Hand-over note after the visit to the joint purchasing office of the car-body plants

They buy for several plants by framework tender and want 1,500 six-axis robot arms a year. The arms carry welding guns and grippers with whole side panels, three shifts a day. The control cabinet is a separate lot. It feeds the motors from a 400 V three-phase supply, gives 24 V for brakes and sensors, and reads positions over RS-485.

What they need:
- 210 kg on the flange, with its centre up to 200 mm ahead of the flange and 150 mm off its axis, plus 40 kg of hoses and valves on the forearm.
- 2,700 mm reach from the upright axis to the wrist centre, all round the foot with no dead sector.
- At least 75°/s on the three main axes and 90°/s on the wrist axes, reached within 0.8 s.
- Return to a taught point within 0.15 mm.
- Tool face to ISO 9409-1-160-6-M10, as their tools are already made.
- ISO 10218-1. If a main axis runs into the end of its travel at full speed with full load, the machine itself must stop it.
- The wrist works in weld spatter and wash water: IP65. It takes most of the collisions, so it must be exchangeable as a unit in the cell, and any plant's spare must fit.

The halls have plain concrete floors. The fixed foot, sockets included, may take 1,300 x 1,300 mm. The hall cranes lift 2,000 kg, and that has to cover the robot with everything that goes under it. A replacement robot must go back on the same spot without measuring the cell again.

Price decides between offers that meet the list. We should aim at 28,000 euros for the arm without its cabinet. Processes and suppliers are open.

**Design reasoning**

**What the load does to each axis**

I start with the arm stretched level. From the shoulder (A2) to the load's centre I get 1,250 mm of link arm, 1,101 mm of forearm and 430 mm of hand and tool. The load alone asks 210 × 9.81 × 2.78 = 5,730 N m there. With link arm, forearm and wrist I estimate 10,800 N m. At the elbow (A3) the load asks 210 × 9.81 × 1.53 = 3,150 N m, and the wrist about 1,100 more. With the hand bent, the load's centre lies up to 455 mm from A4 and A5, which is 940 N m. About A6 it asks 310 N m.

A1 lifts nothing, but it has to swing about 3,950 kg m², rotor included. Reaching 86°/s in 0.8 s takes 1.88 × 3,950 = 7,400 N m.

**Holding up the shoulder**

Price points to few kinds of drive. I want one motor size for A1 to A3, one for the wrist, and one reducer size for A1 and A2. A 27 N m motor through 236:1 gives 5,400 N m rated at A2, half of what the stretched arm needs. Doubling motor and reducer there would break the family, so the shoulder gets a counterbalancer.

A coil spring is the obvious one. To pull 30 kN rising to 43 kN over 230 mm, it must store about 16.5 kJ. At 700 MPa that is some 85 kg of spring steel; two gas accumulators of 7 kg each do the same work. I use an oil cylinder and two 1 litre nitrogen accumulators inside a 294 mm drum. Bore 63 less rod 32 leaves 2,313 mm², so 186 bar pulls 43 kN. On a lever of 174 mm that is over 7,400 N m with the link arm level. The drive keeps 3,400 N m, and 2,000 N m stay free for the hoses and for errors in my weights. When the arm leans back, the cylinder can add to the load; that sum is still to come.

The other axes, needed against rated: A3 about 4,250, plus up to 430 for the hoses, against 4,900 N m; A4 940 against 1,200; A5 940 against 1,130, which leaves 190 for the hand's own weight; A6 310 against 700. A1 has 13,800 N m at its peak. The fastest motor turns at 184 / 6 × 111.4 = 3,420 rpm, below its limit of 3,600. All six reducers are cycloidal with their own main bearings, chosen for small lost motion.

**One cheek or two**

A link arm held between two cheeks needs a second bearing in line and a wider column. I hang it on one side, on the A2 reducer's bearings, and set the forearm on its inner side, in the middle plane. Even with the hand bent sideways, about 850 kg then hang less than 150 mm from the middle of those bearings, which is under 1.3 kN m of tilt. A1's peak of 13.8 kN m also passes through them as tilt. They are rated for 30.

Base, column and link arm are ductile iron, sand-cast. At 1,500 a year that suits hollow shapes better than welding and straightening. The link arm has 13 mm walls round one long core that is also the cable way. Both its reducer seats are milled in one holding, so that A2 and A3 stay parallel. A 24 mm wall round the A2 reducer ties the column's single cheek to the tower.

The forearm is A356. Each kilogram at the elbow costs A2 12 N m, and the 246 mm tube with its 15 mm wall sees only about 4 MPa from the load.

**A wrist without wires**

Two motors of 11 kg in the wrist would load A2 with 510 N m, against some 210 at the forearm's rear, and take cables through wet, turning joints. I put all three wrist motors on the rear face of the forearm. The middle one drives the innermost of three nested shafts; the others drive the two hollow shafts through toothed belts.

The shafts end in splines at staggered depths, so the wrist plugs on and is held by 18 M10 screws. The outer shaft turns the A4 reducer. The other two go through ground spiral bevels and spur gears of 18, 69 and 34 teeth, one train in each cheek of an A356 fork. The iron swivel housing hangs between the A5 reducer and a support bearing. Lip seals, O-rings and gasketed die-cast covers close the gear rooms. Shafts are 42CrMo4; spur gears and pinions are hobbed and case-hardened.

**A full turn, and running into the stops**

A fixed A1 stop with a crush piece on each side would take at least 40° out of the circle. I let the stop trail: the column's lug tips it 23° either way, and A1 gets ±185°.

Rubber of this size takes tens of joules. A1 at full speed carries ½ × 3,950 × 1.5² = 4.4 kJ. So behind each rubber pad of the three main axes stands a steel cup, 32 mm outside and 26 inside at A1 and A2. It must bear the drive's peak, 16,000 / 0.229 = 70 kN at A2, and then fold. That is 256 MPa, and 322 in A3's smaller cup; S235 can yield at 225, so stronger bar is needed. I estimate 4.8 kJ in 42 mm, or 114 kN. One cup of each lot goes on the press. Cup and rubber are renewed after a hit.

**Foot, cables, assembly**

A 40 mm S235 plate on eight M16 anchors makes its own flat seat on the concrete. If A2's peak, the counterbalancer and the weights tip together, that is about 26 kN m. Two anchors 998 mm from the far edge would see 13 kN each even if the other six did nothing. A2's cup, folding at 114 kN, makes it 18; the buyer must say what the concrete bears. Four M24 screws hold the base; a round and a diamond pin of 20 mm put the next robot on the same spot.

The cables make a standing loop behind a sheet skirt, rise through the column, and go in two conduits round A2, through the link arm and over A3. Motors, reducers, bearings, bevel gears, belts, seals and accumulators are bought.

Assembly runs upward: plate, base, A1 reducer, column, link arm. Forearm, wrist and counterbalancer are built on the bench and added whole. Then come cables, skirt, oil and zeroing, for which each axis has a gauge cartridge and a notch.

**Check against the brief**

- Reach: 350 + 1,250 + 1,101 = 2,701 mm of 2,700, met.
- Load: to be tested. The torques hold on paper, at A3 by only 220 N m, but the link weights are still estimates, to be summed from the model.
- All round: 370°, met.
- Speed: slowest main axis 84°/s of 75, slowest wrist axis 100°/s of 90, met. The 0.8 s is to be tested, as the inertia is an estimate.
- Repeatability 0.15 mm: to be tested. Position is read at the motors, so the reducers' lost motion isn't seen.
- Tool face: six M10 and a 10 mm pin hole on a 160 mm circle, met.
- Foot: about 1,140 x 1,130 mm with sockets, under 1,300, met.
- Crane: my budget is 1,267 kg plus 381 kg for the plate. The castings as drawn bring the robot nearer 1,385 kg, so about 1,770 kg in all of 2,000, met.
- Same spot after a change: pinned, to be tested in a cell.
- Wrist exchange: it plugs on as a unit; for any plant's spare to fit, register and pin still need tolerances. IP65: to be tested; the gear rooms have no vent, so warm air loads the seals.
- End stops: to be tested. With A2's rear cup at 146° from level, the link arm would reach the cylinder head just as the energy is used up, and only brakes and friction would give margin. So the arm meets that cup at 142°, and the controller's limit is set 4° sooner to match. The cup's full fold and its rubber, 45 mm at a radius of 229 mm, take 11.3° and end at 153°; the head comes at about 155°. A2 gives up 4° of travel to the rear. Folded at A3 there are 5.3° of room for the 4.7° needed. A4 and A6 have no hard stop. The rest of ISO 10218-1 must still be worked through.
- Castings: the column's worst corner comes to about 220 MPa at the drives' peak, against a yield of 320. That is an estimate until one has been loaded. The cup's 114 kN could make it 360; the corner must be recalculated and thickened.
- Three shifts: life of reducers, bearings and castings not worked out yet.
- Price: not costed; the 28,000 euros wait for quotes. The shared motors and reducers, the common A1 and A2 pinion and the sand castings serve it.

design.py (build123d, millimetres) builds the pieces and their assembly, and ends with product, the parts list, where each made piece names the folder of its shop programs. Its other words: bodies: what moves as one, the first standing still; joins: how the copies of a body hold; joints: a tree, each at 0 in the pose drawn; stops: copies that meet at the end of a range; loops: pins that close a linkage; couples: gears, screws, belts and cables; followers: pushed along until they touch; springs: their two ends; order: each copy with the way it comes from, and how far; show: about six seconds of the product at work; stands: false if it is held, hung or bolted down; mounted: what a wall, door or bench holds; pushed: stays until it is moved on; yearly: how many are made in a year; spec: the ratings, loads, sizes and flows of such a product; drives: what moves each axis; tools: tool points with their payload; harnesses: wires and cables with their ends, holds and runs, cut to length; tolerances: datums, sizes and fits that matter, by piece. Part 1 of 5:

FILE: design.py
"""Six-axis industrial robot, 210 kg at 2700 mm, on its floor plate.

Link arm, arm, wrist and counterbalancer are drawn as seen from the link arm's side: X along the link, Y up, Z toward that side.
"""

import math
from dataclasses import dataclass
from functools import cache
from typing import NamedTuple

from build123d import *


class Holes(NamedTuple):
    """Like holes that go down from a face. kind: drill, spot (flat bottom), point (ends in the drill's point), ream, fit (reamed down to the point), tap (blind), nut (tapped through) or notch (a cone)."""
    face: Plane
    spots: list
    d: float
    depth: float
    kind: str = "drill"
    fine: float = 0  # the pitch of a fine thread

    @property
    def pitch(self):
        return self.fine or PITCH[self.d]

    @property
    def tap_drill(self):
        return self.d - self.fine if self.fine else TAP_DRILL[self.d]


class Turned(NamedTuple):
    """A round piece from z = start upward: steps of (diameter, z where it ends), grooves (diameter, from, to), and cones that lead a seal on {z of the edge: height}."""
    start: float
    outside: list
    inside: list = []
    grooves: list = []
    bore_grooves: list = []
    cones: dict = {}
    bore_cones: dict = {}


class Clip(NamedTuple):
    """A retaining ring for a shaft or a bore of diameter d: DIN 471 or 472 with lugs, else a plain snap ring."""
    d: float
    groove_d: float
    thick: float
    slot: float
    width: float
    lug: float = 0

    @property
    def name(self):
        return f"{'Retaining' if self.lug else 'Snap'} ring {self.d}"

    def groove(self, face, side=1):
        """Its groove above (side 1) or below the face that it holds."""
        return self.groove_d, *sorted((face, face + side * self.slot))


class Teeth(NamedTuple):
    module: float
    count: int
    angle: float = 20

    @property
    def pitch_r(self):
        return self.module * self.count / 2

    @property
    def tip_d(self):
        return self.module * (self.count + 2)


class Key(NamedTuple):
    """A parallel key in a shaft of diameter d; sunk is the depth of its seat."""
    d: float
    width: float
    height: float
    sunk: float
    length: float

    @property
    def floor(self):
        return self.d / 2 - self.sunk

    @property
    def roof(self):
        return self.floor + self.height + 0.3


class Bevel(NamedTuple):
    """A spiral mitre gear; hub_end is its mounting distance, and first the angle from its keyway to a tooth."""
    teeth: Teeth
    face: float
    hub_d: float
    hub_end: float
    key: Key
    hand: int
    first: float = 0


@dataclass(eq=False)
class Reducer:
    """A cycloidal reducer. Its carrier's face is z = 0; nose, flange_top, seat and length are depths below it."""
    carrier_d: float
    core_d: float
    nose_d: float
    flange_d: float
    spigot_d: float
    nose: float
    flange_top: float
    seat: float
    length: float
    input_d: float
    case_spots: list
    case_screw: float
    face_rings: tuple = ()  # bores of the O-rings in the carrier's face
    ears: float = 0  # their width, where the flange is cut away between its screws


class Motor(NamedTuple):
    """A servomotor. Its flange face is z = 0 and its shaft points up."""
    square: float
    length: float
    spigot_d: float
    circle: float
    screw: float
    shaft: float
    key: Key
    rotor_d: float
    stack: float
    slide: float = 0  # each way, in its slotted screw holes


def polar(r, angle, about=(0, 0)):
    return about[0] + r * math.cos(math.radians(angle)), about[1] + r * math.sin(math.radians(angle))


def ring(r, count, first=0.0, about=(0, 0)):
    return [polar(r, first + 360 * k / count, about) for k in range(count)]


def corners(x, y):
    return [(x, y), (-x, y), (-x, -y), (x, -y)]


def top(z, x=0.0, y=0.0):
    """A face that looks along +Z."""
    return Plane((x, y, z), (1, 0, 0), (0, 0, 1))


def under(z, x=0.0, y=0.0):
    """A face that looks along -Z; its y runs against the piece's."""
    return Plane((x, y, z), (1, 0, 0), (0, 0, -1))


def front(x, y=0.0, z=0.0):
    """A face that looks along +X; its x is the piece's Y."""
    return Plane((x, y, z), (0, 1, 0), (1, 0, 0))


def rear(x, y=0.0, z=0.0):
    return Plane((x, y, z), (0, 1, 0), (-1, 0, 0))


def near(y, x=0.0, z=0.0):
    """A face that looks along -Y; its x and y are the piece's X and Z."""
    return Plane((x, y, z), (1, 0, 0), (0, -1, 0))


def far(y, x=0.0, z=0.0):
    return Plane((x, y, z), (1, 0, 0), (0, 1, 0))


def radial(r, angle, z, rise=0.0, about=(0, 0)):
    """A face that looks away from the Z axis, and up by rise degrees."""
    return Plane((*polar(r, angle, about), z), (*polar(1, angle + 90), 0), (*polar(1, angle), math.tan(math.radians(rise))))


def flipped(face):
    return Plane(face.origin, face.x_dir, -face.z_dir)


def motor_sockets(motor):
    """The mouths of a motor's two M23 sockets."""
    return {name: front(motor.square / 2 + 24, y, 45 - motor.length) for name, y in (("power", 17), ("resolver", -17))}


def within(frame, face):
    """A face that is given in another face's coordinates."""
    return Plane(frame.location * face.location)


def port_thread(face, spots, depth, kind="tap"):
    return Holes(face, spots, PORT_D, depth, kind, PORT_PITCH)


def port(face, depth):
    return [Holes(face, [(0, 0)], PORT_BORE, depth), port_thread(face, [(0, 0)], 14)]


def dowel_hole(face, spot, loose=False, kind="ream"):
    return Holes(face, [spot], DOWEL_D + DOWEL_PLAY * loose, DOWEL_SUNK + 1, kind)


def notch(face, spot=(0, 0)):
    return Holes(face, [spot], 5, 3, "notch")


def gauge_holes(face, wall):
    """The thread of a gauge cartridge, whose head bears on this face."""
    return [Holes(face, [(0, 0)], TAP_DRILL[12], wall), Holes(face, [(0, 0)], 12, GAUGE_THREAD + 3, "tap")]


def buffer_seat(r, angle, side, distance, z, screw=8):
    """The seat of a buffer that is struck at (r, angle) and lies so far off to one side, which is 1 anticlockwise."""
    return Holes(radial(-distance, angle - 90 * side, z, about=polar(r, angle)), [(0, 0)], screw, CUP_SCREWS[screw] - 1, "tap")


def cup_seat(r, angle, side, half, z, lean):
    """The seat of a long crush cup. What strikes it has its face half off the line at angle; the cup leans so that this face is square to it at mid-stroke."""
    across, along = polar(1, lean)
    mouth = (half - (r - LONG_CUP_D / 2) * along) / across
    return buffer_seat(r, angle + side * lean, side, mouth + LONG_CUP + BUFFER_FACE, z, LONG_CUP_SCREW)


def resolver_nets(n):
    return [net.format(n=n, bank=(n - 1) % 3 + 1) for net in RESOLVER_PINS]


def saddle_spots(d):
    return [(-d / 2 - 9, 0), (d / 2 + 9, 0)]


def saddle_height(d):
    return max(40, 10 * math.ceil(d / 10) + 10)


# ---------------------------------------------------------------- axes and pose
A2_OUT, A2_HEIGHT, LINK_LENGTH, A4_DROP, FOREARM, HAND_LENGTH = 350, 750, 1250, 55, 1100, 230
A1_HEIGHT = 317  # the A1 carrier's face above the mounting face
POSE = {"A1": 0, "A2": -133, "A3": 136, "A4": 0, "A5": 91, "A6": 0}
LIMITS = {"A1": (-185, 185), "A2": (-142, 0), "A3": (-119, 155), "A4": (-350, 350), "A5": (-125, 125), "A6": (-350, 350)}
# The mastering position: here the pin of each axis' gauge cartridge, pushed in by a dial gauge, drops into its notch
MASTERING = {"A1": 0, "A2": -90, "A3": 90, "A4": 0, "A5": 0, "A6": 0}
# A1, A2, A3 and A5 meet a buffer of 90 Shore A at both ends, beyond the controller's limits. At A1, A2 and A3 it sits on a steel crush cup
# A cup bears its drive's peak torque, and folds up when the loaded arm runs in at full speed (ISO 10218-1, 5.12.2). Cup and buffer are renewed after a hit.

# ---------------------------------------------------------------- shop allowances
STOCK, DIE_STOCK = 3, 1.2  # on machined faces of sand and die castings
DRAFT = 1.5
LEAD_IN = 0.5
SEAL_CONE, CORD_CONE = 1.5, 1  # on the radius: the lead-in of lip seals and milled registers, and of O-rings in turned bores
TURNED_CONE_ANGLE, MILLED_CONE_ANGLE = 20, 30
POINT = 0.6  # depth of a 118 degree drill point, in radii
PRESS, PIN_PRESS, PUSH, SLIP = 0.03, 0.045, 0.03, 0.06  # on the diameter
CORD, CORD_DEPTH, CORD_WIDTH = 3, 2.4, 4  # O-rings and their grooves in a face
BEARING_FIT, SMALL_FIT = 0.014, 0.011  # m5 on a shaft, M6 in a housing: for a ring that turns against its load
SEAT_PLAY = 0.012  # g6 on a shaft, H7 in a housing: for a ring that stands still against it
PORT_D, PORT_PITCH = 10, 1  # oil and pressure ports: DIN 3852, M10x1
PORT_BORE = PORT_D - PORT_PITCH
BACKLASH = 0.06  # off each tooth
PITCH = {3: 0.5, 4: 0.7, 5: 0.8, 6: 1, 8: 1.25, 10: 1.5, 12: 1.75, 16: 2, 20: 2.5, 24: 3}
TAP_DRILL = {3: 2.5, 4: 3.3, 5: 4.2, 6: 5, 8: 6.8, 10: 8.5, 12: 10.2, 16: 14, 20: 17.5, 24: 21}
CLEAR = {3: 3.4, 4: 4.5, 5: 5.5, 6: 6.6, 8: 9, 10: 11, 12: 13.5, 16: 17.5, 20: 22, 24: 26}
CAP_HEAD = {3: (5.5, 2.5), 4: (7, 3), 5: (8.5, 4), 6: (10, 5), 8: (13, 6), 10: (16, 8), 12: (18, 10), 16: (24, 14), 24: (36, 19)}  # ISO 4762: head, key

# ---------------------------------------------------------------- bought drive units, their insides
MAIN_REDUCER = Reducer(310, 318, 353, 395, 353, 17, 60, 92, 160, 44, ring(187, 24, 7.5), 12, (195, 245))
ELBOW_REDUCER = Reducer(260, 258, 284, 325, 284, 12, 44, 70, 125, 44, ring(152, 18, 10), 12, (160,))
A4_REDUCER = Reducer(202, 170, 206, 242, 196, 23, 52, 152, 162, 55, ring(112, 18, 10), 10, (100, 150))  # the carrier's screws come out between its two O-rings
A5_REDUCER = Reducer(132, 136, 160 - SLIP, 189, 160, 10, 64, 74, 84, 28, ring(87.5, 16, 11.25), 8, (118,), 14)  # its screws hold 3800 N m by friction; the brake gives 3000
A6_REDUCER = Reducer(166, 124, 168, 198, 150, 24, 32, 57, 88, 30, ring(92, 20, 9), 6)
RATIO = {"A1": 201, "A2": 236, "A3": 219, "A4": 179, "A5": 89, "A6": 59}
MAIN_CARRIER_SPOTS = [polar(140, 90 * group + 11.25 * k) for group in range(4) for k in (range(-1, 2) if group % 2 else range(-3, 4))]
ELBOW_INNER_SPOTS = [polar(96, 120 * group + 17.5 * k) for group in range(3) for k in range(-2, 3)]
ELBOW_OUTER_SPOTS = [polar(116, 120 * group + 17.5 * (k + 0.5)) for group in range(3) for k in range(-2, 2)]
A4_CARRIER_SPOTS = ring(62, 10)
A4_RECESS, A4_INPUT_END, A4_SEAL_SEAT, A4_CASE_SEAM = 12, 16, 30, 79  # below the carrier's face
A5_CARRIER_SPOTS, A5_CARRIER_SINK = [polar(50, group + 25 * k) for group in (90, 270) for k in range(-2, 3)], 13
A6_CARRIER_SPOTS = ring(62, 6)
OIL_PORT_R = 112  # of the main reducers' carriers
DOWEL_D, DOWEL_LENGTH, DOWEL_SUNK, DOWEL_PLAY = 8, 20, 12, 0.03
DOWEL_LAND, FOOT_PIN_LAND, DIAMOND_UNDER = 1, 2, 0.04  # diamond pins hold the turn only, and leave the distance to the register or the round pin free
DIAMOND_PRESS = {8: 0.02, 20: 0.03}  # their shanks are p6 in holes of H7
MAIN_DOWEL, ELBOW_DOWEL, WRIST_DOWEL = ((math.hypot(*unit.case_spots[0]), 0) for unit in (MAIN_REDUCER, ELBOW_REDUCER, A4_REDUCER))
FLANGE_DOWEL = (0, A6_CARRIER_SPOTS[0][0])
GAUGE_REACH, GAUGE_THREAD = 18, 9  # from a gauge cartridge's head to the face with the notch; its thread's length
MAIN_NOTCH = (170, 90)  # radius and angle, in the rim of the main reducers' cases
GAUGE_HOLDER, GAUGE_HOLDER_NOSE = (20, 71, 15), 9
GAUGE_HOLDER_HOLES = [Holes(top(GAUGE_HOLDER[2]), [(0, -43), (0, -56)], CLEAR[5], GAUGE_HOLDER[2]), Holes(top(GAUGE_HOLDER[2]), [(0, 0)], 12, GAUGE_HOLDER[2], "nut")]
WRIST_NOTCHES = {A4_REDUCER: radial(106, 240, 15), A6_REDUCER: radial(95, 270, 6)}  # in the flanges that these reducers carry
GAUGE_SEATS = {unit: face.offset(GAUGE_REACH - GAUGE_HOLDER[2]) for unit, face in WRIST_NOTCHES.items()}
SPIGOT = 14  # length of a reducer's register
MAIN_MOTOR = Motor(192, 300, 180, 215, 12, 58, Key(32, 10, 8, 5, 36), 90, 135)
WRIST_MOTOR = Motor(150, 186, 130, 165, 10, 42, Key(28, 8, 7, 4, 28), 74, 66, 3)
MOTOR_FLANGE, MOTOR_SPIGOT = 14, 4
MAIN_MOTOR_SPOTS, WRIST_MOTOR_SPOTS = (ring(m.circle / 2, 4, 45) for m in (MAIN_MOTOR, WRIST_MOTOR))
PINION_SPLINE = Teeth(1.5, 18, 25)
BEARING_SIZE = {"6002": (15, 32, 9), "6004": (20, 42, 12), "6007": (35, 62, 14), "6205": (25, 52, 15), "6707": (35, 44, 5), "6803": (17, 26, 5), "6812": (60, 78, 10), "6908": (40, 62, 12),
                "6911": (55, 80, 13), "6913": (65, 90, 13), "BS2-2206": (30, 62, 25), "BS2-2208": (40, 80, 28)}
# The fits take up to 12 um of a bearing's clearance where one ring is pressed, and up to 30 where both are
BEARING_CLEARANCE = {**dict.fromkeys(BEARING_SIZE, "C3"), **dict.fromkeys(("6002", "6007", "6205", "6911"), "C4"), "BS2-2206": "CN"}
SHAFT_CLIPS = {clip.d: clip for clip in (Clip(20, 19, 1.2, 1.3, 2.6, 4), Clip(30, 28.6, 1.5, 1.6, 3.5, 5), Clip(35, 33.9, 1.5, 1.6, 2.3), Clip(40, 37.5, 1.75, 1.85, 4.4, 6), Clip(60, 58.5, 1.5, 1.6, 2.3))}
BORE_CLIPS = {clip.d: clip for clip in (Clip(26, 26.8, 1.2, 1.3, 1.8), Clip(32, 32.9, 1.2, 1.3, 1.8), Clip(42, 44.5, 1.75, 1.85, 4.1, 5.9), Clip(62, 63.2, 1.5, 1.6, 2.3), Clip(80, 81.8, 2, 2.15, 2.8))}
CONDUIT_D, TRUNK_D = 38, 48
HOLDER_BORES, HOLDER_HEIGHT, HOLDER_THICK, HOLDER_SPOTS = (26, 68), 94, 36, [(-28, 0), (28, 0)]
HOLDER_GRIP = 58  # from a holder's foot to its screws' heads
LONG_CUP_D, LONG_CUP, SHORT_CUP_D, SHORT_CUP, CUP_FLOOR = 32, 63, 28, 39, 3  # of normalised bar; one cup of each lot is crushed on the press
LONG_CUP_SCREW, SHORT_CUP_SCREW = 8, 6  # a screw only keeps its cup in place
CUP_SCREWS = {LONG_CUP_SCREW: 18, SHORT_CUP_SCREW: 20}  # their lengths
CUPS = {name: Turned(0, [(d, length)], [(CLEAR[screw], CUP_FLOOR), (bore, length)])
        for name, d, bore, length, screw in (("Long crush cup", LONG_CUP_D, 26, LONG_CUP, LONG_CUP_SCREW), ("Short crush cup", SHORT_CUP_D, 23.5, SHORT_CUP, SHORT_CUP_SCREW))}
BUFFER_D, BUFFER_FACE, BUFFER_HOLE, BUFFER_SPIGOT = 40, 3, 15, 8  # the face is the rubber before a cup's mouth
BUFFER_LENGTH = SHORT_CUP + BUFFER_FACE
RUBBER_GRIP = 0.03  # the share by which a rubber piece is stretched over its seat, or squeezed into it

# ---------------------------------------------------------------- floor plate
PLATE = (1080, 1130, 40)
FOOT_R, FOOT_PAD = 460, 32
FOOT_ANGLES = (36, 144, 216, 324)
FOOT_SPOTS = [polar(FOOT_R, a) for a in FOOT_ANGLES]
ANCHOR_HOLES = Holes(top(PLATE[2]), corners(458, 480) + corners(109, 480), 18, PLATE[2])
ANCHOR_LENGTH = 75
FOOT_PIN, FOOT_PIN_SPOTS = (20, 60), ring(FOOT_R, 4, 45)  # the two on the far side are pinned
PLATE_PIN_HOLES = Holes(top(PLATE[2]), FOOT_PIN_SPOTS[:2], FOOT_PIN[0], PLATE[2], "ream")
PLATE_HOLES = [ANCHOR_HOLES, PLATE_PIN_HOLES, Holes(top(PLATE[2]), FOOT_SPOTS + corners(460, 297) + corners(287, 474), 24, PLATE[2], "nut")]

# ---------------------------------------------------------------- base frame, z = 0 on the plate
BASE_FLAT, BASE_BACK, BASE_RIM, BASE_FLOOR = 445, 440, 95, 42
A1_SEAT, A1_SUMP = A1_HEIGHT - MAIN_REDUCER.seat, 152
BASE_SECTION = [(0, 134), (172, 134, 16), (178, 3, 12), (408, 3), (414, -STOCK), (493, -STOCK), (492, 33, 6), (441, 68, 6), (432, 75, 4), (431, BASE_RIM), (425, BASE_RIM),
                (421.5, 116), (412, 116), (408, BASE_FLOOR, 20), (214, BASE_FLOOR, 20), (203, A1_SEAT + STOCK), (173.5, A1_SEAT + STOCK), (172, A1_SUMP, 4), (0, A1_SUMP)]  # floor and pedestal
BASE_HOLLOW = [*BASE_SECTION[:5], (0, -STOCK)]
FOOT_POCKETS = [(31, 58), (122, 149), (211, 246), (302, 329), (-12, 12)]  # from and to, in degrees
FOOT_POCKET_R = 434
BASE_BOLT_HOLES = Holes(top(FOOT_PAD), FOOT_SPOTS + [(y, x) for x, y in FOOT_SPOTS], 25, FOOT_PAD)
BASE_SPOT_FACES = Holes(top(FOOT_PAD), FOOT_SPOTS, 46, 1, "spot")
BASE_PIN_HOLES = [Holes(top(FOOT_PAD), PLATE_PIN_HOLES.spots, FOOT_PIN[0] + DOWEL_PLAY, FOOT_PAD, "ream"), Holes(top(FOOT_PAD), FOOT_PIN_SPOTS[2:], 25, FOOT_PAD)]
BASE_JACK_HOLES = Holes(top(FOOT_PAD), [polar(472, a) for a in (-8, 8, 242)], 16, FOOT_PAD, "nut")
BASE_DRAINS = Holes(top(BASE_FLOOR), ring(350, 4, 15), 8, BASE_FLOOR)
BASE_REDUCER_HOLES = Holes(top(A1_SEAT), MAIN_REDUCER.case_spots, 12, 27, "tap")
BASE_DOWEL_HOLE = dowel_hole(top(A1_SEAT), MAIN_DOWEL)
A1_OIL_DRAIN = port(radial(208, 290, A1_SUMP + 5), 42)
SKIRT_R, SKIRT_HEIGHT, SKIRT_LEAN, SKIRT_WALL, SKIRT_MOUTH = 428, 200, 9.5, 2, 724
SKIRT_FACES = [radial(SKIRT_R - 11 * math.tan(math.radians(SKIRT_LEAN)), a, BASE_RIM + 11, SKIRT_LEAN) for a in (4, 148, -4, -148)]  # screws
BASE_SKIRT_HOLES = [Holes(face.offset(-SKIRT_WALL), [(0, 0)], 6, 16, "nut") for face in SKIRT_FACES]
INLET_HEIGHT, INLET_D = 144, 50
SKIRT_SEAM, SKIRT_PLAY = 1, 0.15  # between its two halves, and over the rim
# The skirt is drawn free, 1 off the raw rim that its screws pull it against
SKIRT_HOLES = [Holes(face.offset(1), [(0, 0)], 7, 5) for face in SKIRT_FACES]
SKIRT_INLET = Holes(rear(-430, 0, INLET_HEIGHT), [(0, 0)], INLET_D, 22, "spot")
BASE_SADDLE = top(BASE_FLOOR, *polar(300, 125)).rotated((0, 0, 125))
BASE_SADDLE_HOLES = Holes(BASE_SADDLE, saddle_spots(TRUNK_D), 6, 14, "tap")
# Trailing stop of A1: its crush cups stand behind the place where the column's lug strikes it
STOP_ANGLE, STOP_R, STOP_PIVOT, STOP_SWING = 225, 222, 75, 23
STOP_ARM, STOP_WIDTH, STOP_THICK, STOP_PLAY, STOP_BUFFER_ARM, A1_CUP_LEAN = 203, 50, 30, 1.2, 160, 7.5
STOP_FACE = radial(STOP_R, STOP_ANGLE, STOP_PIVOT)
STOP_PIN = Turned(-42, [(25 + PIN_PRESS, 0), (29.8, STOP_THICK + 2), (38, STOP_THICK + 7)])
STOP_EYE = Holes(top(STOP_THICK), [(0, 0)], 30, STOP_THICK)
STOP_PIVOT_HOLE = Holes(STOP_FACE, [(0, 0)], 25, 50, "ream")
A1_BUFFER_SEATS = [cup_seat(STOP_BUFFER_ARM, 90 + side * STOP_SWING, side, STOP_WIDTH / 2, STOP_PLAY + STOP_THICK / 2, A1_CUP_LEAN) for side in (1, -1)]
A1_BUFFER_HOLES = [holes._replace(face=within(STOP_FACE, holes.face)) for holes in A1_BUFFER_SEATS]
BUTTRESS_THICK, BUTTRESS_RIM, BUTTRESS_TOP, BUTTRESS_HEEL = 50, 22, 28, 56  # rim: the seat above the cup's axis; top and heel: behind the seat's upper edge
EARTH_HOLE = Holes(rear(-BASE_BACK, 0, 20), [(165, 0)], 8, 18, "tap")

# ---------------------------------------------------------------- boxes on the base: z along the robot's -Y, y up
BOX_WALL, BOX_PORT = 5, 7
BOX_GASKET, BOX_JOINT = 3, 2.4  # free and squeezed; the screws' torque sets it, as the lids have no stop
JUNCTION, JUNCTION_HEIGHT = (100, 176, 261), 112
JUNCTION_X = -BASE_BACK - JUNCTION[0] / 2
JUNCTION_PORTS = corners(JUNCTION[0] / 2 - BOX_PORT, JUNCTION[1] / 2 - BOX_PORT)
INLET_Y = INLET_HEIGHT - JUNCTION_HEIGHT
BASE_BOX_HOLES = Holes(rear(-BASE_BACK, 0, 48), [(-95, 0), (95, 0)], 8, 15, "tap")
JUNCTION_MOUNT_HOLES = Holes(front(JUNCTION[0] / 2, 48 - JUNCTION_HEIGHT), [(0, y) for y, _ in BASE_BOX_HOLES.spots], 9, BOX_WALL)
MOTOR_SOCKET_FACE = rear(-JUNCTION[0] / 2, INLET_Y)
MOTOR_SOCKET_HOLES = Holes(MOTOR_SOCKET_FACE, corners(24, 55), 5, BOX_WALL, "nut")
ROOF_HOLES = Holes(far(JUNCTION[1] / 2, 8, 10), corners(22, 35), 5, BOX_WALL, "nut")
JUNCTION_ACCESS = Holes(rear(-JUNCTION[0] / 2, JUNCTION_MOUNT_HOLES.face.origin.Y), JUNCTION_MOUNT_HOLES.spots, 16, BOX_WALL, "nut")  # for the driver
JUNCTION_HOLES = [JUNCTION_MOUNT_HOLES, JUNCTION_ACCESS, MOTOR_SOCKET_HOLES, ROOF_HOLES, Holes(MOTOR_SOCKET_FACE, [(0, 0)], 46, BOX_WALL + 1, "spot"), Holes(front(JUNCTION[0] / 2, INLET_Y), [(0, 0)], INLET_D, BOX_WALL + 1, "spot"),
                  Holes(top(JUNCTION[2] / 2), JUNCTION_PORTS, 5, 14, "tap"), Holes(under(-JUNCTION[2] / 2), JUNCTION_PORTS, 5, 14, "tap")]
DATA_BOX, DATA_BOX_AT, DATA_BOX_TILT = (136, 140, 97), (-12, -16), -14
DATA_PORT_D = 6.4
DATA_PORTS = corners(DATA_BOX[0] / 2 - BOX_PORT, DATA_BOX[1] / 2 - BOX_PORT)
BULKHEAD_THICK, SINK_D, LID_THICK = 5, 11.4, 3
DATA_FACE = top(BULKHEAD_THICK, *DATA_BOX_AT).rotated((0, 0, DATA_BOX_TILT))
DATA_SOCKET_HOLE = Holes(rear(-DATA_BOX[0] / 2, 38, 68), [(0, 0)], 20, BOX_WALL)
BOARD, BOARD_Y, BOARD_LIFT = (104, 84, 1.6), -20, 10  # resolver board
BOARD_HOLES = Holes(top(BOARD[2]), corners(47, 37), 3.2, BOARD[2])
RESOLVER_PINS = ("EXC{bank}_P", "EXC{bank}_N", "SIN{n}", "SIN{n}_RET", "COS{n}", "COS{n}_RET", "TEMP{n}", "GND", "EARTH")  # n: the axis; two axes share a bank
GROMMET_AT, GROMMET_HOLE = (0, 44), 28
BULKHEAD_HOLES = [Holes(DATA_FACE, DATA_PORTS, 5, BULKHEAD_THICK, "nut"), Holes(DATA_FACE, [(x, y + BOARD_Y) for x, y in BOARD_HOLES.spots], 3, BULKHEAD_THICK, "nut")]

# ---------------------------------------------------------------- rotating column, z = 0 on the A1 carrier
A2_AT = (A2_OUT, A2_HEIGHT - A1_HEIGHT)
A2_CARRIER = 8  # the A2 carrier's face, from the middle plane toward the link arm
DECK, DECK_UNDER, DRIVE_RIM, MOTOR_SEAT = 55, 41, 12, 63  # from a carrier's face: the wall's two sides, its rim, the motor
DRIVE_FACES = {"A1": top(0), "A2": far(-A2_CARRIER, *A2_AT)}
COLUMN_SECTION = [(0, -DRIVE_RIM), (388, -DRIVE_RIM), (405, 0), (404, 14, 6), (372, 16, 40), (322, DECK, 16), (0, DECK)]
COLUMN_HOLLOW = [(178, -DRIVE_RIM), (372, -DRIVE_RIM), (364, 4, 10), (316, DECK_UNDER, 10), (182, DECK_UNDER, 12)]
COLUMN_BRIM = [(380, 0), (445, 0), (444, 15, 8), (380, 15)]
TOWER_SIDE = [(-385, 10), (265, 10), polar(200, -40, A2_AT), A2_AT, (A2_OUT, A2_AT[1] + 200), (140, A2_AT[1] + 200, 120), (-378, 300, 40)]
TOWER_PLAN = [(-390, -75), (-110, -121, 200), (580, -121), (580, 121), (-110, 121, 200), (-390, 75)]
TUB_SIDE = [(-362, DECK), (280, DECK), (470, 290), (300, 560), (200, 680), (-362, 680)]  # room of the A1 motor
TUB_PLAN = [(-362, -60, 6), (-112, -100, 160), (520, -100), (520, 100), (-112, 100, 160), (-362, 60, 6)]
TOWER_WINDOW = [(-361, 170, 40), (40, 170, 60), (135, 420, 200), (135, 680), (-361, 680)]  # far side
CHEEK_R, HUB_ROOM_R, MOTOR_ROOM_R = 200, 213, 184
HUB_WALL, HUB_COVE = 24, 35  # the wall round the A2 reducer, which ties the cheek to the tower's near side, and the radius at its root
HUB_WALL_END, HUB_WALL_RUN_OUT = A2_OUT + 86, 60  # its blunt front edge, and the radius in which that runs out into the cheek
CHEEK_SECTION = [(0, -140), (HUB_ROOM_R + HUB_WALL, -140), (HUB_ROOM_R + HUB_WALL, 10, 20), (CHEEK_R - 0.5, 45, 20), (CHEEK_R - 0.5, 140), (0, 140)]  # inside the tub
TRUNNION_AT, BALANCER_Y = (-327, 297), -270
TRUNNION_SPAN = 170  # from the drum's middle to each bearing face
BLOCK_SEAT, LEDGE_UNDER, BLOCK_THICK = 160, 105, 36
BLOCK_Y = BALANCER_Y - TRUNNION_SPAN
LEDGE_SIDE = [(-430, LEDGE_UNDER, 10), (-423, BLOCK_SEAT + STOCK), (-133, BLOCK_SEAT + STOCK), (-48, LEDGE_UNDER)]
WING_ROWS = [(-302, -436, 80, 118, -90, 22, 50), (-130, -440, 84, 122, -250, 28, 52), (-80, -470, 103, 124, -285, 24, 44), (0, -460, 50, 72, -330, 6, 26), (110, -428, 1, 14, -345, 1, 12)]  # x; y, z, z at the rim; y, z, z at the root
CABLE_WINDOWS = [[(-190, -225, 30), (-60, -305, 50), (35, -270, 40), (35, -172, 25), (-110, -160, 40), (-185, -150, 20)], [(-335, -52, 20), (-248, -52, 20), (-248, 62, 20), (-335, 58, 20)]]
LEDGE_BEAM, LEDGE_BEAM_SIDE = (-294, -214), [(-66, 45), (-240, 30), (-330, 45), (-432, 100), (-432, 135), (-380, 122), (-66, 122)]  # from x to x; y and z
DRIVER_WAY = (110, 157, 37)  # radii and half angle of the gap over the front screws of the A1 carrier
DRIVER_END = 32  # that gap ends round, over the screw at the near side
DRIVER_WINDOW = [(-20, 50), (-36, 92), (-62, 80), (-88, 28)]  # where that gap opens into the room of the link arm's hub: y, and z each way from A2
A1_CAM_ANGLE, A1_CAM_R, A1_CAM_LOW = STOP_ANGLE - 180, STOP_R + STOP_THICK / 2 + 1, -82  # the lug that meets the trailing stop
A1_CAM_ROOT, A1_CAM_WEB = [(196, 72, 10), (260, 48, 26)], 112  # half its section under the deck, narrow and round where the cable loop passes; the width of its web
RIM_LUG, BRIM_LUG, BRIM_PAD = (398, 225), (436, -81), (-61, 29)  # the lugs' radius and angle; first angle and arc
WALL_PAD = -124
COLUMN_HOLDER = Plane((165, WALL_PAD, 112), (0, 0, 1), (0, -1, 0))
A2_CAM_HALF, A2_CAM_STEP = 24, 22  # from a cam's middle: to its square side, and the other way to the face under the front cam's nose
A2_BUFFER_R, A2_BUFFER_Z, A2_CUP_LEAN = 229, 147, 5
A2_CAMS = [(228, 248, 121, -1), (38, 258, 127, 1)]  # on the link arm's hub, the front one first: angle, radius, the z that it reaches to, and its buffer's side
A2_BUFFER_HOLES = [holes._replace(face=within(near(0, *A2_AT), holes.face)) for (angle, _, _, side), half, limit in zip(A2_CAMS, (-A2_CAM_STEP, A2_CAM_HALF), LIMITS["A2"][::-1])
                   for holes in [cup_seat(A2_BUFFER_R, angle - limit, side, half, A2_BUFFER_Z, A2_CUP_LEAN)]]
A2_LUG = [(44, 0, 166), (62, 18, -WALL_PAD)]  # between the two cups, and its plinth: how far outward from their axes, how far before their seats, and up to what z
LIMIT_PAD = [(54, 434, 16), (102, 456, 8), (135, 440), (135, 376), (88, 384, 8), (56, 404, 16)]  # seat of a stop that shortens the range of A2; its thread is plugged
LIMIT_PAD_HOLE = Holes(near(WALL_PAD), [(74, 420)], 10, 15, "tap")
BLOCK_SPOTS = [(-48, 0), (85, 0), (120, 0)]  # from the trunnion
LEDGE_HOLES = Holes(top(BLOCK_SEAT, TRUNNION_AT[0], BLOCK_Y - BLOCK_THICK / 2), BLOCK_SPOTS, CLEAR[12], BLOCK_SEAT - LEDGE_UNDER)
BLOCK_KEY, BLOCK_KEY_X, BLOCK_KEY_GRIP = (16, BLOCK_THICK, 10), 47, 4.5  # it lies across the joint, half in each piece, and takes the counterbalancer's pull
LEDGE_KEY_HOLE = Holes(LEDGE_HOLES.face.offset(-BLOCK_KEY[2] / 2), [(BLOCK_KEY_X, 0)], 5, 10, "tap")
LEDGE_DOWEL_HOLE = dowel_hole(LEDGE_HOLES.face, (-75, 0))
LEDGE_SIDE_HOLES = Holes(near(BLOCK_Y - BLOCK_THICK - 2), [(-318, 140), (-172, 140)], 16, 22, "tap")
COLUMN_BRIM_HOLES = Holes(top(15), [(410, 0), (432, 0)], 6, 24)
DECK_DRAINS = Holes(top(DECK), [polar(300, 45), polar(300, 115), polar(300, -40), (-205, 0)], 8, DECK - DECK_UNDER)
GATE_FLAT = 420  # on the brim's far side
COLUMN_HOLDER_HOLES = Holes(COLUMN_HOLDER, HOLDER_SPOTS, 6, 15, "tap")
COLUMN_SADDLES = {"loop": (TRUNK_D, flipped(top(DECK_UNDER, *polar(262, 140)).rotated((0, 0, 140)))), "arm": (28, flipped(top(DECK_UNDER, *polar(276, 208)).rotated((0, 0, 208)))),
                  "A2": (17, far(-WALL_PAD, 150, 270))}
COLUMN_SADDLE_HOLES = [Holes(face, saddle_spots(d), 6, 26, "tap" if name == "arm" else "nut") for name, (d, face) in COLUMN_SADDLES.items()]
TRUNNION_FACE, TRUNNION_BORE = near(BALANCER_Y + TRUNNION_SPAN, *TRUNNION_AT), 42
TRUNNION_D, TRUNNION_OUTSIDE, TRUNNION_WIDTH = BEARING_SIZE["BS2-2206"]
TRUNNION_SEAT = TRUNNION_OUTSIDE + PUSH  # G7
CARRIER_HOLES = {axis: Holes(face.offset(DECK), MAIN_CARRIER_SPOTS, CLEAR[16], DECK) for axis, face in DRIVE_FACES.items()}
CARRIER_SPOT_FACES = {axis: holes._replace(d=26, depth=2, kind="spot") for axis, holes in CARRIER_HOLES.items()}  # they stay free of paint
MOTOR_HOLES = {axis: Holes(face.offset(MOTOR_SEAT), MAIN_MOTOR_SPOTS, 12, 25, "tap") for axis, face in DRIVE_FACES.items()}
OIL_WAYS = {"A1": Holes(top(DECK), [(-OIL_PORT_R, 0), (OIL_PORT_R, 0)], PORT_BORE, DECK + STOCK), "A2": Holes(DRIVE_FACES["A2"].offset(DECK), [(0, -OIL_PORT_R), (0, OIL_PORT_R)], PORT_BORE, DECK + STOCK)}
OIL_THREADS = {axis: port_thread(way.face, way.spots, 14) for axis, way in OIL_WAYS.items()}  # taper plugs seal in the thread, and need no face
COLUMN_GAUGES = [within(face, top(DECK, *polar(MAIN_NOTCH[0], MAIN_NOTCH[1] + MASTERING[axis]))) for axis, face in DRIVE_FACES.items()]
COLUMN_GAUGE_HOLES = [holes for face in COLUMN_GAUGES for holes in gauge_holes(face, DECK + DRIVE_RIM)]

# outer bearing block: z = 0 is its inner face, the trunnion its origin
BLOCK_FOOT = BLOCK_SEAT - TRUNNION_AT[1]
BLOCK_TOP, BLOCK_LIP = 90, 3
BLOCK_PAD = (110, 80, 10)  # on its inner face, for the vise
BLOCK_BORE, BLOCK_GROOVE = 55, BORE_CLIPS[62].groove(BLOCK_LIP + TRUNNION_WIDTH)
BLOCK_SIDE = [(-97, BLOCK_FOOT - STOCK), (198, BLOCK_FOOT - STOCK), (198, BLOCK_FOOT + 3), (10, BLOCK_TOP, 14), (-47, BLOCK_TOP, 14)]
BLOCK_SOLE = near(BLOCK_FOOT, 0, BLOCK_THICK / 2)
BLOCK_HOLES = [Holes(BLOCK_SOLE, BLOCK_SPOTS, 12, 24, "tap"), dowel_hole(BLOCK_SOLE, *LEDGE_DOWEL_HOLE.spots, loose=True)]
LEDGE_KEYWAY, BLOCK_KEYWAY = (BLOCK_KEY[0], BLOCK_KEY[2] / 2), (BLOCK_KEY[0] + PUSH, BLOCK_KEY[2] / 2 + 0.3)  # width, depth
EYE_BOLT_FACE = far(BLOCK_TOP - 2, -18, BLOCK_THICK / 2)
EYE_BOLT_HOLE = Holes(EYE_BOLT_FACE, [(0, 0)], 12, 24, "tap")

# ---------------------------------------------------------------- link arm: origin on A2, z = 0 in the robot's middle plane
LINK_PARTING, LINK_WALL = 192, 13
LINK_ROWS = [(-82, -186, 236, 174, 336, 14, 3), (-16, -200, 244, 174, 338, 14, 4), (40, -205, 229, 174, 340, 16, 6), (107, -204, 191, 172, 342, 18, 9), (170, -201, 159, 152, 344, 22, 13),
             (240, -195, 136, 131, 346, 26, 18), (330, -187, 129, 128, 347, 28, 22), (550, -175, 127, 138, 346, 28, 24), (730, -160, 127, 152, 343, 28, 24), (880, -153, 128, 172, 340, 28, 24),
             (980, -150, 132, 177, 338, 28, 24), (1090, -147, 141, 180, 335, 28, 24), (1150, -149, 147, 180, 318, 26, 20), (1210, -151, 151, 180, 272, 20, 8), (1262, -148, 148, 183, 244, 14, 2)]  # x, y0, y1, z0, z1, edge radius, crown
LINK_WINDOW = [(1075, -84, 84, 208, 322, 30, 6), (1140, -63, 63, 219, 322, 24, 1)]
HUB_R, HUB_TOP = 207, 200
LINK_SEAT = A2_CARRIER + MAIN_REDUCER.seat
HUB_SECTION = [(0, LINK_SEAT - STOCK), (HUB_R - 3, LINK_SEAT - STOCK), (HUB_R, LINK_PARTING), (HUB_R - 0.5, HUB_TOP, 7), (0, HUB_TOP)]
HUB_BLEND = [(-70, -178, 1), (0, -140, 28), (60, -140, 28)]  # from the hub's top up to the side wall: x, the y of its foot, its height
HUB_CUP = [(0, LINK_SEAT - STOCK), (173.5, LINK_SEAT - STOCK), (171, 184, 10), (0, 184)]
A3_CARRIER, ELBOW_FLOOR, ELBOW_R = 188, 222, 157
ELBOW_SECTION = [(0, 179), (ELBOW_R - 1, 179, 4), (ELBOW_R, LINK_PARTING), (ELBOW_R - 2, 252, 8), (0, 252)]
ELBOW_CUP = [(0, 175), (127, 175), (126.5, A3_CARRIER - STOCK), (76, A3_CARRIER - STOCK), (73, A3_CARRIER + 4), (0, A3_CARRIER + 4)]
ELBOW_RECESS = [(0, ELBOW_FLOOR - 6), (62, ELBOW_FLOOR - 6), (65, ELBOW_FLOOR), (134, ELBOW_FLOOR, 4), (140, 252), (144, 350), (0, 350)]
HORN_AT, HORN_R = (-16, 186), 57
LINK_MOUTH = [(-100, -230), (-40, -215), (12, -146, 150), (34, -75, 150), (16, 62, 170), polar(HORN_R, 222, HORN_AT), HORN_AT, polar(HORN_R, 100, HORN_AT), (-30, 270), (-100, 270)]
EYE_SLOT = [(-100, 120), (25, 120, 30), (130, 215), (130, 270), (-100, 270)]
EYE_WIDTH, EYE_GAP = 40, 48
LINK_PADS = [(162, -41, 351), (1043, -7, 342)]  # x, y, top
LINK_PAD = (42, 136)
LINK_BOSSES, LINK_BOSS_TOP = [(x, y) for x in (492, 645) for y in (-101, 52)], 344
LINK_LUGS = [(52, 70, -5, 139), (46, 60, 0, 143)]  # they meet the buffers of A3 with a flat face: width, length, how far off the buffer's axis, and the z that they reach to
ELBOW_EAR_ANGLE, ELBOW_EAR, ELBOW_GAUGE_Z = 24, (146, 165, 32), 171  # from and to what radius, and its width; the ear stands 10 degrees further round
ELBOW_GAUGE = radial(ELBOW_REDUCER.nose_d / 2 + GAUGE_REACH, ELBOW_EAR_ANGLE, ELBOW_GAUGE_Z, about=(LINK_LENGTH, 0))
ELBOW_GAUGE_HOLES, ELBOW_GAUGE_FLAT = gauge_holes(ELBOW_GAUGE, 15), (40, 24)  # the cartridge stands free on a milled flat
LINK_CASE_HOLES = Holes(under(LINK_SEAT), MAIN_REDUCER.case_spots, 12, 27, "tap")
LINK_DOWEL_HOLE = dowel_hole(under(LINK_SEAT), MAIN_DOWEL, kind="fit")
# A cast-on front cam would overhang the machine's table, so two hardened pins behind its face take the blow, and two screws in its nose hold it down against its long heel
CAM_ANGLE, CAM_R, CAM_LOW, _ = A2_CAMS[0]
CAM_PIN, CAM_PIN_FIT, CAM_SHOULDER, CAM_HEEL = (20, 40), 0.02, 36, (200, 78)
CAM_NOSE = (170, 198)  # from and to what z; it passes over the cup and its lug
CAM_Z, CAM_PIN_X, CAM_PIN_DEPTH = sum(CAM_NOSE) / 2, 201, 24  # the pins cross the joint at CAM_PIN_X
CAM_SPOTS, CAM_PIN_SPOTS = [(-8, 0), (18, 0)], [(40, -12), (40, 12)]
CAM_SEAT, CAM_TOP = radial(HUB_R, CAM_ANGLE, CAM_Z), front(CAM_R, 0, CAM_Z)
LINK_CAM_HOLES = [Holes(CAM_SEAT, CAM_SPOTS, 12, 24, "tap"), Holes(radial(CAM_PIN_X + 3, CAM_ANGLE, A2_BUFFER_Z), CAM_PIN_SPOTS, CAM_PIN[0], CAM_PIN_DEPTH, "fit")]
CAM_HOLES = [Holes(CAM_TOP, CAM_SPOTS, 20, 15, "spot"), Holes(CAM_TOP, CAM_SPOTS, CLEAR[12], CAM_R - HUB_R + 4),
             Holes(rear(CAM_PIN_X - 3, 0, A2_BUFFER_Z), CAM_PIN_SPOTS, CAM_PIN[0] + DOWEL_PLAY, CAM_PIN_DEPTH, "fit")]
ELBOW_HOLES = [Holes(top(ELBOW_FLOOR, LINK_LENGTH), spots, CLEAR[d], ELBOW_FLOOR - A3_CARRIER) for spots, d in ((ELBOW_INNER_SPOTS, 16), (ELBOW_OUTER_SPOTS, 12))]
ELBOW_LAND = (80, 128, 1)  # the ring under the screws' heads: from, to, depth
ELBOW_FLAT = ELBOW_R - 2  # where the gate stood
LINK_OIL_HOLES = [port_thread(top(HUB_TOP), [(-110, -95), (-110, 95)], 16, "nut"), port_thread(top(ELBOW_RECESS[0][1], LINK_LENGTH), [(35, 0)], 24, "nut")]
HORN_FACE = 326
PIVOT_D = 25  # the pivot pins push into their holes, and one M8 screw holds each
HORN_HOLE = Holes(top(HORN_FACE), [HORN_AT], PIVOT_D, 116, "fit")
HORN_THREAD = Holes(HORN_HOLE.face.offset(-HORN_HOLE.depth), [HORN_AT], 8, 22, "tap")
PAD_SPOTS, GUIDE_ROOF, GUIDE_HEIGHT, GUIDE_SINK = [(0, -16), (0, 16)], 321, 118, 12
LOWER_PAD, UPPER_PAD = (top(z, x, y) for x, y, z in LINK_PADS)
GUIDE_HOLES = Holes(LOWER_PAD, PAD_SPOTS, CLEAR[5], LOWER_PAD.origin.Z - GUIDE_ROOF)  # the conduit guide hangs under this pad
PAD_HOLES = [GUIDE_HOLES._replace(d=10, depth=GUIDE_SINK, kind="spot"), GUIDE_HOLES, Holes(UPPER_PAD, PAD_SPOTS, 8, 10, "tap")]
HUB_HOLDER = top(HUB_TOP, *LINK_PADS[0][:2]).rotated((0, 0, 90))
GUIDE_THREADS = Holes(top(GUIDE_ROOF - HUB_TOP), [(y, x) for x, y in PAD_SPOTS], 5, 15, "tap")
SLEEVE_SEAT = top(ELBOW_FLOOR - ELBOW_LAND[2], 1113).rotated((0, 0, 90))
SLEEVE, SLEEVE_WALL, SLEEVE_DRAFT, SLEEVE_FOOT = (106, 98, 36), 5, 0.6, 54
SLEEVE_SOLE = far(0).rotated((-SLEEVE_DRAFT, 0, 0))
SLEEVE_HOLES = Holes(SLEEVE_SOLE.offset(4.2), [(-12, -45), (12, -45)], CLEAR[5], 4.2)
LINK_SLEEVE_HOLES = Holes(SLEEVE_SEAT, SLEEVE_HOLES.spots, 5, 15, "tap")

# ---------------------------------------------------------------- counterbalancer: origin on the trunnions, X along the rod
DRUM_D, DRUM_WALL, DRUM_REAR, DRUM_FRONT, YOKE_HALF = 294, 3, -180, 354, 26
DRUM_BORE, DRUM_SEAT = DRUM_D - 2 * DRUM_WALL, 4
DRUM_LENGTH = {"front": DRUM_FRONT - YOKE_HALF + DRUM_SEAT, "rear": -DRUM_REAR - YOKE_HALF + DRUM_SEAT}
DRUM_PIN_HOLE = Holes(top(YOKE_HALF - DRUM_SEAT), [(0.5 - DRUM_BORE / 2, 0)], 6, 2 * (YOKE_HALF - DRUM_SEAT), "ream")
DRUM_NOTCH = (7, DRUM_SEAT)  # a pin through the yoke keeps both drums' seams in line
END_THICK, END_R, LUG_R = 20, 150, 13
TIE_SPOTS = corners(*polar(163, 56))
TIE_D, TIE_WASHER = 10, 2  # grade 8.8, each drawn to 20 kN
DRUM_BREATHER = Holes(top(END_THICK), [(-115, 0)], 6, END_THICK)
TIE_FROM, TIE_TO = DRUM_REAR - END_THICK - 15, DRUM_FRONT + END_THICK + 15
YOKE_R, YOKE_BOSS, YOKE_BOSS_LENGTH = 160, 164, 86
YOKE_PIN_HOLES = [Holes(face, [(0, 0)], PIVOT_D, 51, "fit") for face in (far(YOKE_BOSS), near(-YOKE_BOSS))]
YOKE_THREADS = [Holes(holes.face.offset(-holes.depth), [(0, 0)], 8, 24, "tap") for holes in YOKE_PIN_HOLES]
# Sealed spherical roller bearings: the eye's is rated 98 kN for 29 to 50 kN, each trunnion's 66 kN for half of that
TRUNNION_COLLAR = TRUNNION_SPAN - YOKE_BOSS + BLOCK_LIP
TRUNNION_PIN = Turned(-50, [(PIVOT_D - PUSH, 0), (37, TRUNNION_COLLAR), (TRUNNION_D + BEARING_FIT, 38)], [(8.5, 29), (14, 38)], [SHAFT_CLIPS[30].groove(TRUNNION_COLLAR + TRUNNION_WIDTH)])
HORN_PIN = Turned(0, [(PIVOT_D - PUSH, 102)], [(8.5, 102)])

# Two accumulators of 1 l, precharged to 115 bar, are filled to 130 bar with the link arm upright: 1.77 l of gas, and 0.23 l of oil in reserve.
# With it level, 230 mm of stroke displace 0.53 l and give 186 bar and 7400 N m at A2; in a fast move 215 bar and 50 kN. A burst disc opens into the drum at 280 bar.
# Oil cylinder, manifold and accumulators lie inside the drum
BORE_D, ROD_D, ROD_THREAD, BARREL_THREAD, BARREL_PITCH = 63, 32, 24, 76, 2
WELL, WELL_D, WELL_WALL = 40, 100, 10  # the gland lies so deep in the cylinder head, to give the bellows room for its folds
WELL_POCKET = (36, 90, 24)  # a ratchet reaches the rear clip through it: width, length, and how far off the rod
GLAND_SHOULDER = END_THICK - WELL
WELL_FLOOR = GLAND_SHOULDER - 2
HEAD_DEPTH = 64 + WELL  # the cylinder head reaches so far into the drum; its z = 0 is the drum's front end
BARREL_NOSE, BARREL_STOP = 72, -27 - WELL  # the barrel's O-ring seals in this plain bore, ahead of the thread
HEAD_BORE = [(BARREL_THREAD, BARREL_STOP - 12), (BARREL_NOSE, BARREL_STOP), (BORE_D, -8 - WELL), (45, WELL_FLOOR)]
HEAD_RELIEF = (BARREL_THREAD + 1, HEAD_BORE[0][1] - 5, HEAD_BORE[0][1])
HEAD_CONES = dict.fromkeys((HEAD_BORE[0][1], HEAD_BORE[2][1]), CORD_CONE)
GALLERY_Z, GALLERY_END, HEAD_LAND = -21 - WELL, 110, 160
GALLERY_FACES = [front(GALLERY_END, 0, GALLERY_Z), rear(-GALLERY_END, 0, GALLERY_Z)]
GALLERY_SEATS = [Holes(face.offset(STOCK), [(0, 0)], 20, STOCK, "spot") for face in GALLERY_FACES]
ACCUMULATOR_D, ACCUMULATOR_BORE, ACCUMULATOR_STROKE, ACCUMULATOR_PISTON, ACCUMULATOR_CAP = 80, 65, 302, 44, 24
ACCUMULATOR_PORTS = Holes(under(-HEAD_DEPTH), [(-86, 0), (86, 0)], 20, 22, "tap", 1.5)  # DIN 3852, M20x1.5
FITTING_PORTS = port_thread(top(END_THICK), [(-70, 0), (70, 0)], 12)
HEAD_HOLES = [holes for face in GALLERY_FACES for holes in port(face, 80)] + [
    ACCUMULATOR_PORTS._replace(d=8.5, depth=HEAD_DEPTH + GALLERY_Z, kind="drill"), ACCUMULATOR_PORTS, FITTING_PORTS._replace(d=PORT_BORE, depth=END_THICK - GALLERY_Z - 1, kind="drill"), FITTING_PORTS]
BARREL = Turned(-8, [(80, 272), (BARREL_THREAD, 296), (BARREL_NOSE - SLIP, 310)], [(BORE_D, 310)], [(73, 272, 277), (67, 302, 302 + CORD_WIDTH)], bore_cones={310: SEAL_CONE})
BARREL_CAP = Turned(-8, [(BORE_D + PIN_PRESS, 0), (78, 5)])  # the room behind the piston breathes through a filter in it
BREATHER_PORT = port_thread(top(BARREL_CAP.outside[-1][1]), [(0, 0)], BARREL_CAP.outside[-1][1] - BARREL_CAP.start, "nut")
CUFF, CUFF_WALL, CUFF_D = 14, 2.5, 37  # the bellows' ends; the rear one's seat on the gland
BAND, BAND_THICK, BAND_SQUEEZE = 9, 0.7, 0.3  # of their worm-drive clips, DIN 3017
GLAND = Turned(-14 - WELL, [(55, HEAD_BORE[2][1]), (45 + PRESS, GLAND_SHOULDER), (CUFF_D, GLAND_SHOULDER + CUFF)], [(40, -7 - WELL), (ROD_D + 0.02, GLAND_SHOULDER + CUFF)],
               [(40, -2 - WELL, 2 - WELL), (CUFF_D - 1, GLAND_SHOULDER + (CUFF - BAND) / 2, GLAND_SHOULDER + (CUFF + BAND) / 2)])
ROD_LAND = 27  # the rod's O-ring seals in this plain bore of the piston
GUIDE_RING = (BORE_D - 3, BORE_D, 9.7)  # one on each side of the seal keeps the piston off the bore
PISTON = Turned(0, [(BORE_D - 0.4, 46)], [(ROD_THREAD, 28), (ROD_LAND, 46)], [(53, 19, 27), *[(GUIDE_RING[0], z, z + 10) for z in (4, 32)]], bore_cones={46: CORD_CONE})
ROD_NECK, ROD_SHOULDER = 27, 392 + WELL
ROD = Turned(0, [(ROD_THREAD, 32), (ROD_LAND - SLIP, 46), (ROD_D - SLIP, ROD_SHOULDER - CUFF - 2), (ROD_NECK, ROD_SHOULDER), (ROD_THREAD, ROD_SHOULDER + 31)], [],
             [(20, 26, 32), (20, ROD_SHOULDER, ROD_SHOULDER + 6), (22, 37, 37 + CORD_WIDTH)], cones={ROD_SHOULDER - CUFF - 2: SEAL_CONE})  # both threads get thread lock
EYE_SHANK, EYE_R = 90, 53
EYE_D, EYE_OUTSIDE, EYE_BEARING = BEARING_SIZE["BS2-2208"]
EYE_BORE, EYE_GROOVE = [(72, -EYE_BEARING / 2), (EYE_OUTSIDE - PRESS, EYE_WIDTH / 2)], BORE_CLIPS[80].groove(EYE_BEARING / 2)
EYE_SLEEVE = Turned(1 - EYE_GAP / 2, [(47, -EYE_BEARING / 2), (EYE_D + BEARING_FIT, EYE_GAP / 2 - 1)], [(PIVOT_D, EYE_GAP / 2 - 1)], [SHAFT_CLIPS[40].groove(EYE_BEARING / 2)])
EYE_NIPPLE = radial(EYE_R, 230, 0)
EYE_GREASE_WAY = [Holes(EYE_NIPPLE, [(0, 0)], TAP_DRILL[6], 14), Holes(EYE_NIPPLE, [(0, 0)], 6, 7, "tap")]
EYE_THREAD = Holes(rear(-EYE_SHANK), [(0, 0)], ROD_THREAD, 36, "tap")
BELLOWS_D, BELLOWS_ROOT, BELLOWS_FOLDS = 90, 37, 12  # the first folds lie in the well
BELLOWS_WALL, BELLOWS_CREST, BELLOWS_BEND = 1.2, 3.5, 0.6  # of the flanks; of the crests, which keep the folds round; the radius inside a crest or a root
CUFFS = {"Rear bellows clip": (1 - RUBBER_GRIP) * CUFF_D, "Front bellows clip": (1 - RUBBER_GRIP) * ROD_NECK}  # their bores, by the clip that holds each
BELLOWS_VENT_D, BELLOWS_VENT_DEPTH = 2, 9  # it breathes through the underside of every fold
CAPS = {"block": (72, TRUNNION_OUTSIDE, 4), "horn": (58, PIVOT_D, 9)}  # across, the hole it plugs, how deep

# ---------------------------------------------------------------- arm: origin on A3
ARM_REAR, ARM_FRONT, REAR_WALL, TUBE_R = -185, 560, 25, 123
ARM_ROWS = [(ARM_REAR - STOCK, -333, 186, -96, 96, 16, 1), (-140, -330, 186, -96, 96, 16, 1), (20, -285, 180, -98, 98, 22, 1), (150, -240, 150, -110, 110, 60, 1),
            (290, -196, 90, -121, 121, 112, 0.3), (370, -182, 69, -TUBE_R, TUBE_R, 120, 0.05), (ARM_FRONT + STOCK, -A4_DROP - TUBE_R, TUBE_R - A4_DROP, -TUBE_R, TUBE_R, 120, 0.05)]
ARM_ROOM = [(ARM_REAR + REAR_WALL, -316, 171, -81, 81, 10, 1), (20, -269, 165, -83, 83, 14, 1), (150, -224, 134, -95, 95, 48, 1), (290, -180, 74, -106, 106, 97, 0.3), (370, -167, 54, -108, 108, 104, 0.1),
            (470, -164, 53, -108, 108, 104, 0.1), (520, -156, 46, -101, 101, 98, 0.1)]
A3_SEAT, A3_MOTOR_SEAT = A3_CARRIER - ELBOW_REDUCER.seat, -112
A3_CUP_FLOOR, A3_CUP_WALL = 61, 10
BULKHEADS = {"6911": (-47, -25, 124), "6812": (474, 492, 104)}  # by the bearing of the drive shafts that each carries: from, to, width
REAR_BEARING, FRONT_BEARING = -44, 478
REAR_SEAT, REAR_SEAT_D, REAR_SEAT_DEPTH = rear(REAR_BEARING, -A4_DROP), BEARING_SIZE["6911"][1] - PRESS, BEARING_SIZE["6911"][2]
FRONT_SEAT, FRONT_SEAT_D, FRONT_SEAT_DEPTH = front(BULKHEADS["6812"][1], -A4_DROP), BEARING_SIZE["6812"][1] + PUSH, BULKHEADS["6812"][1] - BULKHEADS["6812"][0]  # this bearing floats
RETAINER, RETAINER_SEAT, RETAINER_BORE, RETAINER_THICK = (110, 90, 28), (114, 94, 30), 73, 3
RETAINER_HOLES = Holes(REAR_SEAT, corners(42, 26), 5, BULKHEADS["6911"][1] - REAR_BEARING, "nut")
MOTOR_PITCH = 160
MOTOR_REGISTER = {axis: WRIST_MOTOR.spigot_d + 2 * WRIST_MOTOR.slide * (axis != "A6") for axis in ("A4", "A5", "A6")}  # the outer motors slide on their screws to set the belts
WRIST_MOTOR_Y = {"A4": -A4_DROP - MOTOR_PITCH, "A5": -A4_DROP + MOTOR_PITCH, "A6": -A4_DROP}
WRIST_MOTOR_HOLES = {axis: Holes(rear(ARM_REAR, y), WRIST_MOTOR_SPOTS, 10, REAR_WALL + 4, "tap") for axis, y in WRIST_MOTOR_Y.items()}
A3_CASE_HOLES = Holes(top(A3_SEAT), ELBOW_REDUCER.case_spots, 12, 28, "tap")
A3_MOTOR_HOLES = Holes(under(A3_MOTOR_SEAT), MAIN_MOTOR_SPOTS, 12, 25, "tap")
ARM_WRIST_HOLES = Holes(front(ARM_FRONT, -A4_DROP), A4_REDUCER.case_spots, 10, 25, "tap")
ARM_DOWEL_HOLES = [dowel_hole(A3_CASE_HOLES.face, ELBOW_DOWEL), dowel_hole(ARM_WRIST_HOLES.face, WRIST_DOWEL)]
A3_OIL_FACES = [radial(165, angle, A3_SEAT - 11, 30) for angle in (100, 280)]  # filler and drain
A3_OIL_PORTS = [holes for face in A3_OIL_FACES for holes in port(face, 36)]
A3_OIL_SPOTS = [Holes(face.offset(10), [(0, 0)], 12, 10, "point") for face in A3_OIL_FACES]
BELT_WINDOW = [(-158, -235, 8), (-60, -235, 8), (-60, -122, 8), (-120, -122, 20), (-120, 60, 8), (-158, 60, 8)]  # the belts are laid on and their tension is read through it
BELT_RIM, BELT_COVER_SEAT = 14, -99
BELT_COVER_SPOTS = [(-161, -238), (-57, -238), (-57, -119), (-113, -90), (-117, 63), (-161, 63), (-165, -90)]
BELT_COVER_HOLES = Holes(under(BELT_COVER_SEAT), [(x, -y) for x, y in BELT_COVER_SPOTS], 5, 12, "tap")
ARM_BUNGS = [(185, 70, 110.5), (100, -205, 102.5), (-145, -295, 94.5)]  # they close the holes that hold the casting on the mill
ARM_VENTS = [Holes(face, [(x, side * y) for x, y, _ in ARM_BUNGS], 8, 50) for face, side in ((top(125), 1), (under(-125), -1))]
BELT_ROOM_VENTS = Holes(rear(ARM_REAR - STOCK, -A4_DROP), corners(MOTOR_PITCH / 2, 35), 8, 30)
VENT_SINKS = BELT_ROOM_VENTS._replace(d=20, depth=STOCK + 6, kind="point")  # the nuts of the mill's tie rods lie in them, under the cutter
BRACKET_ANGLE, BRACKET_R, BRACKET_TOP = 18, 316, 172
A3_BUFFER_WALL, A3_BUFFER_POST, A3_BUFFER_FLAT = 55, 28, 43
POST_BACK = A3_BUFFER_POST - A3_BUFFER_WALL
BRACKET_SIDE = [(205, -56, 4), (BRACKET_R + 15, -56, 6), (BRACKET_R + 15, 58, 6), (BRACKET_R - 2, 58), (BRACKET_R - 2, POST_BACK + 1), (205, POST_BACK + 1, 4)]  # along and across BRACKET_ANGLE
BRACKET_POCKET = [(195, POST_BACK), (BRACKET_R, POST_BACK, 5.5), (BRACKET_R, 70), (265, 70)]
POST_ROOT = [(-140, 0), (6, 0), (-8, 112, 20), (POST_BACK, 133), (-A3_BUFFER_WALL, 127), (-63, 120, 16), (-138, 120)]  # across and z: it spreads into the housing on both sides
POST_ROOT_FACE = radial(180, BRACKET_ANGLE, 8, -6)
